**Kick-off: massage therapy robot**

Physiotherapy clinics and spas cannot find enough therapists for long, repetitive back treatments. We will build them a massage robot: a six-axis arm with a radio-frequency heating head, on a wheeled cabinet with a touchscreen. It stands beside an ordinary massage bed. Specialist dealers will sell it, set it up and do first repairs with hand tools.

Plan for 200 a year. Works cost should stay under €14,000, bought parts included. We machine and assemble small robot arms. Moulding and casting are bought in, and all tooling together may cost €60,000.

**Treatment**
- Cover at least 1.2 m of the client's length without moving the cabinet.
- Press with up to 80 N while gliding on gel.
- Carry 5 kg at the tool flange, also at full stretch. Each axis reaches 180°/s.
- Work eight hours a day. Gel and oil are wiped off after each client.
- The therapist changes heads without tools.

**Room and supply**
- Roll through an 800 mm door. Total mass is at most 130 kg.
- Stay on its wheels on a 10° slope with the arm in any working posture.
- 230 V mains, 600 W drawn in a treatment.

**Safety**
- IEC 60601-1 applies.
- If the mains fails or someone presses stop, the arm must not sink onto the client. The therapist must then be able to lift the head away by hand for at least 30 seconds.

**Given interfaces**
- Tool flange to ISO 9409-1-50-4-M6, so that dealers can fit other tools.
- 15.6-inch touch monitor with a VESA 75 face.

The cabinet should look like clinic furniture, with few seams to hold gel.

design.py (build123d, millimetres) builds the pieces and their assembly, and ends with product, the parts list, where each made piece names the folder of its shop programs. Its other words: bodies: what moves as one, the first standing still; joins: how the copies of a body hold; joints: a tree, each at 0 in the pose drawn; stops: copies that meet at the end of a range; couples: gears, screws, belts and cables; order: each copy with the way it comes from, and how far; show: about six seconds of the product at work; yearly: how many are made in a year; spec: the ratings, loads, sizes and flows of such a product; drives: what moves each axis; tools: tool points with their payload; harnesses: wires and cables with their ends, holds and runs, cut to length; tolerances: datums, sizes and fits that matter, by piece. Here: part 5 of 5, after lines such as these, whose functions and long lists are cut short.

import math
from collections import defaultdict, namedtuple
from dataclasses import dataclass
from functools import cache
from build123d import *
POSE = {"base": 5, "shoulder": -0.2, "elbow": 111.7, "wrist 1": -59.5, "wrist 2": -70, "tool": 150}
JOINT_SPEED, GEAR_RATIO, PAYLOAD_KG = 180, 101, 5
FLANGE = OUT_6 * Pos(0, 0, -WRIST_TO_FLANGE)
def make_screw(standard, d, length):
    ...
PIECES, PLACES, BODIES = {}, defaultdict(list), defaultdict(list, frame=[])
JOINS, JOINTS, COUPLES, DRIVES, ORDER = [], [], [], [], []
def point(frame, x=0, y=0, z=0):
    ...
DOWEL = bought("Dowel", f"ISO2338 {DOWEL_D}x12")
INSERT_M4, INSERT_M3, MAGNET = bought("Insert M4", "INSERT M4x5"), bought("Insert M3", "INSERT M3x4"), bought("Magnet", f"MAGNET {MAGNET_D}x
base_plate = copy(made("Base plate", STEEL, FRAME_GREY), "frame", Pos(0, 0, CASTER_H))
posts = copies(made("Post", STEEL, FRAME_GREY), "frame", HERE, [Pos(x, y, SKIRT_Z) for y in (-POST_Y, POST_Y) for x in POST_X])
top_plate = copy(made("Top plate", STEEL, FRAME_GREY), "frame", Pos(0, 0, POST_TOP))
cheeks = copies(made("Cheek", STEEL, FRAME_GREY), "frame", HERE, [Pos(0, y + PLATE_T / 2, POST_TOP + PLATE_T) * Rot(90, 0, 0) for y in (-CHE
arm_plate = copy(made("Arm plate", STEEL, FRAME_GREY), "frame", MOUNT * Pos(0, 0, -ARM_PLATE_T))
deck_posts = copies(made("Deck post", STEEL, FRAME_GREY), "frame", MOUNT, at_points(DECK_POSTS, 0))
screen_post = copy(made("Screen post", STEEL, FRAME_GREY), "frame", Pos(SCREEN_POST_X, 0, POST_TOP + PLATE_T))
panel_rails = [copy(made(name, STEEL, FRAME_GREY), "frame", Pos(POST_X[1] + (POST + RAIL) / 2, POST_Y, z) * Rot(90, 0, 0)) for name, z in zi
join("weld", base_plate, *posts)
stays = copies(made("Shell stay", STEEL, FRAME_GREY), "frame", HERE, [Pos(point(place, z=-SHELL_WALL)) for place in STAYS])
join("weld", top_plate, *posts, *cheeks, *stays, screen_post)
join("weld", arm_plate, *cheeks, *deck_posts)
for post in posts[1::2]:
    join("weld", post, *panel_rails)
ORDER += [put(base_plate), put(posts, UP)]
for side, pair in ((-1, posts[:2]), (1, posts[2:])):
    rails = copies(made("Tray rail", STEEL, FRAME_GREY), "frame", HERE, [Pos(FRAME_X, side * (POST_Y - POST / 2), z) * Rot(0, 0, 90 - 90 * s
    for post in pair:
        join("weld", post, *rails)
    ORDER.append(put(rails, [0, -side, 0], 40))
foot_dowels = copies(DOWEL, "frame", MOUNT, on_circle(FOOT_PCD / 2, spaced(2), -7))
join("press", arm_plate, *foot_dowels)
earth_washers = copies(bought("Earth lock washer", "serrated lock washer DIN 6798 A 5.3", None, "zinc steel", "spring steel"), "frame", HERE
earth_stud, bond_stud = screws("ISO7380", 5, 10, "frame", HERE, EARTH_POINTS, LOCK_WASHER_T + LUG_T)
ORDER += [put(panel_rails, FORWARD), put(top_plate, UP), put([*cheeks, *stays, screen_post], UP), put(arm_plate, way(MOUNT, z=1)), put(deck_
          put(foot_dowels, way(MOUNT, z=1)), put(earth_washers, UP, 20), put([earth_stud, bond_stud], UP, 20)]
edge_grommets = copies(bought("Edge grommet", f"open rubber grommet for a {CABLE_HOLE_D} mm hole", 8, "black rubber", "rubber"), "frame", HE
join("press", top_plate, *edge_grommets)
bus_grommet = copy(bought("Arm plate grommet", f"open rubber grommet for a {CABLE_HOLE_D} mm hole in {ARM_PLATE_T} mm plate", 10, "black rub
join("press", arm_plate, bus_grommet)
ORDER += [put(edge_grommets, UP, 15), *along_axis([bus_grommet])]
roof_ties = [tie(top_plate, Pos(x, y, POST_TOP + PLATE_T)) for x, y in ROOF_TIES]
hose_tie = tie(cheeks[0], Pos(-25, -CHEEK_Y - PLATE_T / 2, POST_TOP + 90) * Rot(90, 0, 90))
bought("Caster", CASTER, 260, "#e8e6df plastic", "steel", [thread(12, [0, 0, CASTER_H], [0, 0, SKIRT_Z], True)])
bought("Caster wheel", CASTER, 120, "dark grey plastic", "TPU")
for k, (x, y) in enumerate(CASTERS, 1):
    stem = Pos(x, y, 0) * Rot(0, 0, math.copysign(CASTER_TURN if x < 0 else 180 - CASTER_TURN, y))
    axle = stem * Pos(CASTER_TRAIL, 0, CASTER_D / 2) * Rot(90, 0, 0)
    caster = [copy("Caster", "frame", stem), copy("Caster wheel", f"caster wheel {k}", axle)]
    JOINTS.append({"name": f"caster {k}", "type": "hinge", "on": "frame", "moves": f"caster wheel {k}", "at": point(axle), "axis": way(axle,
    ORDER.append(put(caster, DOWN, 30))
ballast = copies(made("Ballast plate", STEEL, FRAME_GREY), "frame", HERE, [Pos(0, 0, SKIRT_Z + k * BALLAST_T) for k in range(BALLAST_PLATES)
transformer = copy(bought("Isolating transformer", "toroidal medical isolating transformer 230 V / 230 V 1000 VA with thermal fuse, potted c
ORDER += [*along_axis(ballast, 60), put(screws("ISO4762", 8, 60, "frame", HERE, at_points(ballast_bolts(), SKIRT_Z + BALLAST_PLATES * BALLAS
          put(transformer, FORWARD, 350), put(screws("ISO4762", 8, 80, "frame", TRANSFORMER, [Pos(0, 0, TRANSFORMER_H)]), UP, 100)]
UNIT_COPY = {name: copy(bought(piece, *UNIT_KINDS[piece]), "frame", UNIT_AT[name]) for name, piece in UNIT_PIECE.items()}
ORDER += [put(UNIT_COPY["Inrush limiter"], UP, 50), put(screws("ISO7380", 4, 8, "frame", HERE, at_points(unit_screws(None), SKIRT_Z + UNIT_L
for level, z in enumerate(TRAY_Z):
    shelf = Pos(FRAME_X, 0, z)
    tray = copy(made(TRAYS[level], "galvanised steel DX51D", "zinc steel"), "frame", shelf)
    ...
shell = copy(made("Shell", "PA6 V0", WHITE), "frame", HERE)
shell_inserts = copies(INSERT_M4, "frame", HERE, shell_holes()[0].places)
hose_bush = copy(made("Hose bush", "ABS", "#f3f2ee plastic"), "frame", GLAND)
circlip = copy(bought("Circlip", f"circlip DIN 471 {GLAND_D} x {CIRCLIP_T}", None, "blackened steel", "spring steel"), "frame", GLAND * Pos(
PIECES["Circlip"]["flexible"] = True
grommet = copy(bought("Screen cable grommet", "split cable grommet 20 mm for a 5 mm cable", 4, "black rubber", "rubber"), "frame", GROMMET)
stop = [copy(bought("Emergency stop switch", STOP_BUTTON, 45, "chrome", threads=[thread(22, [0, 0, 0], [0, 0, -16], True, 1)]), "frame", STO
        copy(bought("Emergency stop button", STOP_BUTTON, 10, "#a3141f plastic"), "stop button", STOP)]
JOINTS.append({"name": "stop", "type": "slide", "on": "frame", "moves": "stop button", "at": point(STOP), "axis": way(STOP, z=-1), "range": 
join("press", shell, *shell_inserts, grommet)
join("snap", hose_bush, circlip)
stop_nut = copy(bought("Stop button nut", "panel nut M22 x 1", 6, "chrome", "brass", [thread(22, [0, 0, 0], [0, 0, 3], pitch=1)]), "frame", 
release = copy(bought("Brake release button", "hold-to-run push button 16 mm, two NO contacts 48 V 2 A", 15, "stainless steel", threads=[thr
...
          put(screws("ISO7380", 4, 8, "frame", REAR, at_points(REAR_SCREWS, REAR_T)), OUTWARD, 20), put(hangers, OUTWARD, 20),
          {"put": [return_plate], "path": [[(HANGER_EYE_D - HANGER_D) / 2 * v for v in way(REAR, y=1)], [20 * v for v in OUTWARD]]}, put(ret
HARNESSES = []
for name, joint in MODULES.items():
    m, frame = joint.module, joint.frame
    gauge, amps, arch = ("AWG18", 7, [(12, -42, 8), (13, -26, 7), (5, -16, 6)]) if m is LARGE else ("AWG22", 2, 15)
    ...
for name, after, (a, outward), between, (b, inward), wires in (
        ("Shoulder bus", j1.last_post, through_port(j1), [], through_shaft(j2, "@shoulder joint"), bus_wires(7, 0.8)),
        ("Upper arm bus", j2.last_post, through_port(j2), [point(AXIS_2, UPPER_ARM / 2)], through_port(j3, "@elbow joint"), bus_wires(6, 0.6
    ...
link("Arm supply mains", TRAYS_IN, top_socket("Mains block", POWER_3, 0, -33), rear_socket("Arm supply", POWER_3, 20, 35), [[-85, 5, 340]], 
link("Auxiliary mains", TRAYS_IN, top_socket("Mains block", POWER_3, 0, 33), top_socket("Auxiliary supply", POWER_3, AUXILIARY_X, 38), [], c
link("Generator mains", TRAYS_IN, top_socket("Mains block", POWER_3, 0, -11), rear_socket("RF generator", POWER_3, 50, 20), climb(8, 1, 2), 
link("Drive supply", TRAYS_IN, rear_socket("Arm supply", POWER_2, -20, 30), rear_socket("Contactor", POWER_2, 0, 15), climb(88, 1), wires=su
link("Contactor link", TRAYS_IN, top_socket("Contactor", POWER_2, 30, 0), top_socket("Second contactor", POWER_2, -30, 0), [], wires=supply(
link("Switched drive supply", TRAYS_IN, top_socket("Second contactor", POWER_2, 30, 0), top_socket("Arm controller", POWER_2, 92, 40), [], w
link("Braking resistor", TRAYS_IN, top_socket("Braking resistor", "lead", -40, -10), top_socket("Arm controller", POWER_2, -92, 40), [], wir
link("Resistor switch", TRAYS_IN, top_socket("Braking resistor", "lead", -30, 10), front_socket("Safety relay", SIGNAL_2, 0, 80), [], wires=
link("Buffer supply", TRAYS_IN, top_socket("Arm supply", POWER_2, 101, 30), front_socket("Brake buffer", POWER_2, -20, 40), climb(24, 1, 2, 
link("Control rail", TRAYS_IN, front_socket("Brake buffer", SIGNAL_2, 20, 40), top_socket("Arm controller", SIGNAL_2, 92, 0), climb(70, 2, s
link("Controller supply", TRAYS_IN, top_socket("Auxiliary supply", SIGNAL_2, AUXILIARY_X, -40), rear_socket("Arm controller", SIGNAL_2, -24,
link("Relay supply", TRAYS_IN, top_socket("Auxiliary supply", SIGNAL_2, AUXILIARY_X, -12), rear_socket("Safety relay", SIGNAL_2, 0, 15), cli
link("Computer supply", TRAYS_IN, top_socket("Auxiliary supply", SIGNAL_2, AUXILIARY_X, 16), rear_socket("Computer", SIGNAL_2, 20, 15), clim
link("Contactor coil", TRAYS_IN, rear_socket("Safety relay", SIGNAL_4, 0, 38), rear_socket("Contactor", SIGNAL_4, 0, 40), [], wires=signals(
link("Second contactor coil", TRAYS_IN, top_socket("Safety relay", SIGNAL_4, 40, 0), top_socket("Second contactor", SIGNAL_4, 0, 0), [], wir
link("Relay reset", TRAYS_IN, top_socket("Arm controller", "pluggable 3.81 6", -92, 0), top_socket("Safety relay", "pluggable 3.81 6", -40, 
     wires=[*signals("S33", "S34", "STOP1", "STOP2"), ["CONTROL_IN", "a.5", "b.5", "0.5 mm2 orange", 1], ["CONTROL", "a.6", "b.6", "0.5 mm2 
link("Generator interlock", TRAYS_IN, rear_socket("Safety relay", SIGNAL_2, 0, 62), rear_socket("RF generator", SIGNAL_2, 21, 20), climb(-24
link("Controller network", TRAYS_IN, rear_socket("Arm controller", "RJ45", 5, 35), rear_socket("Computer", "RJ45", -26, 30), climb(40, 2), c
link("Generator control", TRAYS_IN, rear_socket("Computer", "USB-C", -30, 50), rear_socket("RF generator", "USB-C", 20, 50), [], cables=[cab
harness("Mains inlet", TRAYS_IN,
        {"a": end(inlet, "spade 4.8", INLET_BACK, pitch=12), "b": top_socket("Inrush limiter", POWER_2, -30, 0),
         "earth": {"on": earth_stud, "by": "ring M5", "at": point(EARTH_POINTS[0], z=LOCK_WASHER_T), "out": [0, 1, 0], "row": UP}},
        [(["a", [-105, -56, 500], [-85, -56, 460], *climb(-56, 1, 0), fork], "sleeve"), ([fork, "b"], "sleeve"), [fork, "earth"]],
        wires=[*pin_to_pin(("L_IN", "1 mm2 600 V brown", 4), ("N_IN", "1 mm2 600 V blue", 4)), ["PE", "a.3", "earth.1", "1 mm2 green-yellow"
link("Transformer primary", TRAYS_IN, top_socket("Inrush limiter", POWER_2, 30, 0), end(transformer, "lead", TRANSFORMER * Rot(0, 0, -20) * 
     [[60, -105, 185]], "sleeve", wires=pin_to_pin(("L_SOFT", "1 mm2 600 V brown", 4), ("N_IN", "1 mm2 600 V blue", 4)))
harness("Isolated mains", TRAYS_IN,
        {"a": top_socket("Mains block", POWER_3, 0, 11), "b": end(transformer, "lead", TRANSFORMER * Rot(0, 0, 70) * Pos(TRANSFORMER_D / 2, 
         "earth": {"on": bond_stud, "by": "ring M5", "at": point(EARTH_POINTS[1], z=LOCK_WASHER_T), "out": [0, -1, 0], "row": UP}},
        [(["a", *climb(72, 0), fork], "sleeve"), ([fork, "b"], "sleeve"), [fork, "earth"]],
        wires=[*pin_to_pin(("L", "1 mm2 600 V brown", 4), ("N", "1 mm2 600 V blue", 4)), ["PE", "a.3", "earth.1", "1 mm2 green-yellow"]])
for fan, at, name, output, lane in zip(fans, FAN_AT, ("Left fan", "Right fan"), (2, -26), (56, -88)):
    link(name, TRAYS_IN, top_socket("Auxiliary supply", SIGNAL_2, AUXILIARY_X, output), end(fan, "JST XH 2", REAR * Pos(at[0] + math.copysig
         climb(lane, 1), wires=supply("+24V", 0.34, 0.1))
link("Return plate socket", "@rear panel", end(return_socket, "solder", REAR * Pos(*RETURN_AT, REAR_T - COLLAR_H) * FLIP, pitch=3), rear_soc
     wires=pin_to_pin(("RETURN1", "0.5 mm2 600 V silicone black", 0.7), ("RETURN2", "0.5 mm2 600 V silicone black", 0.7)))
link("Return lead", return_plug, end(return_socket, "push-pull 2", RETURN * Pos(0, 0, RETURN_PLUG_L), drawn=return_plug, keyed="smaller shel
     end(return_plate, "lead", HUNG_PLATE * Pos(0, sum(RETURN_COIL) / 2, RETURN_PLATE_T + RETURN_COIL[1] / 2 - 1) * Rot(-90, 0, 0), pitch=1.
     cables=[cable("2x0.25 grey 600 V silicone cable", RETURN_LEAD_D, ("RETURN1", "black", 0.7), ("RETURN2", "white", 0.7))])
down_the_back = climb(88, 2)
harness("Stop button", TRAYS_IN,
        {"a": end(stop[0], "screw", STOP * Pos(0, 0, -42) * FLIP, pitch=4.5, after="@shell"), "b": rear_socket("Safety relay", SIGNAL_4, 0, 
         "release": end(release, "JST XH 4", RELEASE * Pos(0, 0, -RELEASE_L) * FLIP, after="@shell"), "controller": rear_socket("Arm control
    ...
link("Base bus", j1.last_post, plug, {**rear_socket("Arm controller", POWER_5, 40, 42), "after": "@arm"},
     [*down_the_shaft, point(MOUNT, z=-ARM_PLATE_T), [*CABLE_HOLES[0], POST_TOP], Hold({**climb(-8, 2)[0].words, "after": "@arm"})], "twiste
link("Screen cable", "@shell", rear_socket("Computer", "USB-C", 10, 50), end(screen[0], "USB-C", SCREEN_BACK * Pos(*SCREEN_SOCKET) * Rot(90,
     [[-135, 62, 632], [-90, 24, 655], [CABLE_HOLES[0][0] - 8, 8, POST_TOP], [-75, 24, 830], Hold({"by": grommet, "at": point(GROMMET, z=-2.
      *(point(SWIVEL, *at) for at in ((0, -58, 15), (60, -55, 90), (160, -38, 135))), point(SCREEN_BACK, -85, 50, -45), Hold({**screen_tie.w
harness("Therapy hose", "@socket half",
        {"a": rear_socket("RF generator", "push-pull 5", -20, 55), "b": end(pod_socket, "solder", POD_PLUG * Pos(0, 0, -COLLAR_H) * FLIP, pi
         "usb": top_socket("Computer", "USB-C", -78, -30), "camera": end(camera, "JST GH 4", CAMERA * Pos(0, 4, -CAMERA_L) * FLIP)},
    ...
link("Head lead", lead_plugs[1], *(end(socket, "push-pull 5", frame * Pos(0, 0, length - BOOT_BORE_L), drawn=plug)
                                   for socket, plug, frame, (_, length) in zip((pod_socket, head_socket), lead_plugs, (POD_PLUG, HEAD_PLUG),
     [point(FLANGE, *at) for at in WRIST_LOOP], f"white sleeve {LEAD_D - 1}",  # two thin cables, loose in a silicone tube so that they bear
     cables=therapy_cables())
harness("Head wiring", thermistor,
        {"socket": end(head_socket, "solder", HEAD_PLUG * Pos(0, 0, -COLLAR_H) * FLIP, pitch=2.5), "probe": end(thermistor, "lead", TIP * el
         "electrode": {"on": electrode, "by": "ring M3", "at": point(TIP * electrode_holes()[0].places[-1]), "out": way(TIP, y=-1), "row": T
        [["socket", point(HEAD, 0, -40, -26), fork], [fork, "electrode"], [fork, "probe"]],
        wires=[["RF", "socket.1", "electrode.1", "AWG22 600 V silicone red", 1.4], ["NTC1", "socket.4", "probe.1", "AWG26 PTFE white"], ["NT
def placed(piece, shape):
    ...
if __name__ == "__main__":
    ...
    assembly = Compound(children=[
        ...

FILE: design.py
        *placed("Button screw M3x6", make_screw("ISO7380", 3, 6)),  # Button screw M3x6
        *placed("Button screw M4x8", make_screw("ISO7380", 4, 8)),  # Button screw M4x8
        *placed("Button screw M4x12", make_screw("ISO7380", 4, 12)),  # Button screw M4x12
        *placed("Button screw M4x16", make_screw("ISO7380", 4, 16)),  # Button screw M4x16
        *placed("Button screw M5x10", make_screw("ISO7380", 5, 10)),  # Button screw M5x10
        *placed("Button screw M6x16", make_screw("ISO7380", 6, 16)),  # Button screw M6x16
        *placed("Cap screw M3x8", make_screw("ISO4762", 3, 8)),  # Cap screw M3x8
        *placed("Cap screw M3x10", make_screw("ISO4762", 3, 10)),  # Cap screw M3x10
        *placed("Cap screw M3x12", make_screw("ISO4762", 3, 12)),  # Cap screw M3x12
        *placed("Cap screw M3x25", make_screw("ISO4762", 3, 25)),  # Cap screw M3x25
        *placed("Cap screw M3x30", make_screw("ISO4762", 3, 30)),  # Cap screw M3x30
        *placed("Cap screw M4x10", make_screw("ISO4762", 4, 10)),  # Cap screw M4x10
        *placed("Cap screw M4x12", make_screw("ISO4762", 4, 12)),  # Cap screw M4x12
        *placed("Cap screw M4x16", make_screw("ISO4762", 4, 16)),  # Cap screw M4x16
        *placed("Cap screw M4x20", make_screw("ISO4762", 4, 20)),  # Cap screw M4x20
        *placed("Cap screw M4x30", make_screw("ISO4762", 4, 30)),  # Cap screw M4x30
        *placed("Cap screw M4x40", make_screw("ISO4762", 4, 40)),  # Cap screw M4x40
        *placed("Cap screw M6x25", make_screw("ISO4762", 6, 25)),  # Cap screw M6x25

        *placed("Cap screw M8x20", make_screw("ISO4762", 8, 20)),  # Cap screw M8x20
        *placed("Cap screw M8x25", make_screw("ISO4762", 8, 25)),  # Cap screw M8x25
        *placed("Cap screw M8x60", make_screw("ISO4762", 8, 60)),  # Cap screw M8x60
        *placed("Cap screw M8x80", make_screw("ISO4762", 8, 80)),  # Cap screw M8x80
        *placed("Countersunk screw M3x10", make_screw("ISO10642", 3, 10)),  # Countersunk screw M3x10
        *placed("Countersunk screw M4x12", make_screw("ISO10642", 4, 12)),  # Countersunk screw M4x12
        *placed("Countersunk screw M5x25", make_screw("ISO10642", 5, 25)),  # Countersunk screw M5x25
    ])

STROKES = [(-5, -10, -57, 50, -20, 0), (-38, -5, 5, -2, -43, 0), (-21, 1, -14, 15, -30, -36), (-12, -6, 21, -31, -26, -72), (2, 6, -19, 15, -16, -108), (18, 6, 9, -28, -2, -144),
           (25, 13, -17, 1, 0, -180), (0, 0, 0, 0, 0, 0)]
STROKE_SECONDS = [1, 1.2, 0.7, 0.7, 0.7, 0.7, 0.7, 1.6]

product = {
    "name": "Massage therapy robot with six-axis arm",
    "yearly": 200,
    "pieces": PIECES,
    "bodies": BODIES,
    "joins": JOINS,
    "joints": JOINTS,
    "stops": STOPS,
    "couples": COUPLES,
    "drives": DRIVES,
    "tools": [{"on": tool_flange, "at": point(FLANGE), "payload_kg": PAYLOAD_KG}],
    "tolerances": TOLERANCES,
    "harnesses": HARNESSES,
    "order": ORDER,
    "show": [{"move": dict(zip(POSE, angles)), "seconds": seconds} for angles, seconds in zip(STROKES, STROKE_SECONDS)],
    "spec": {"grams": 105000, "volts": 230, "watts": 600, "mates": [[tool_flange, "PCD 50"], [bracket, "VESA 75"]]},
}
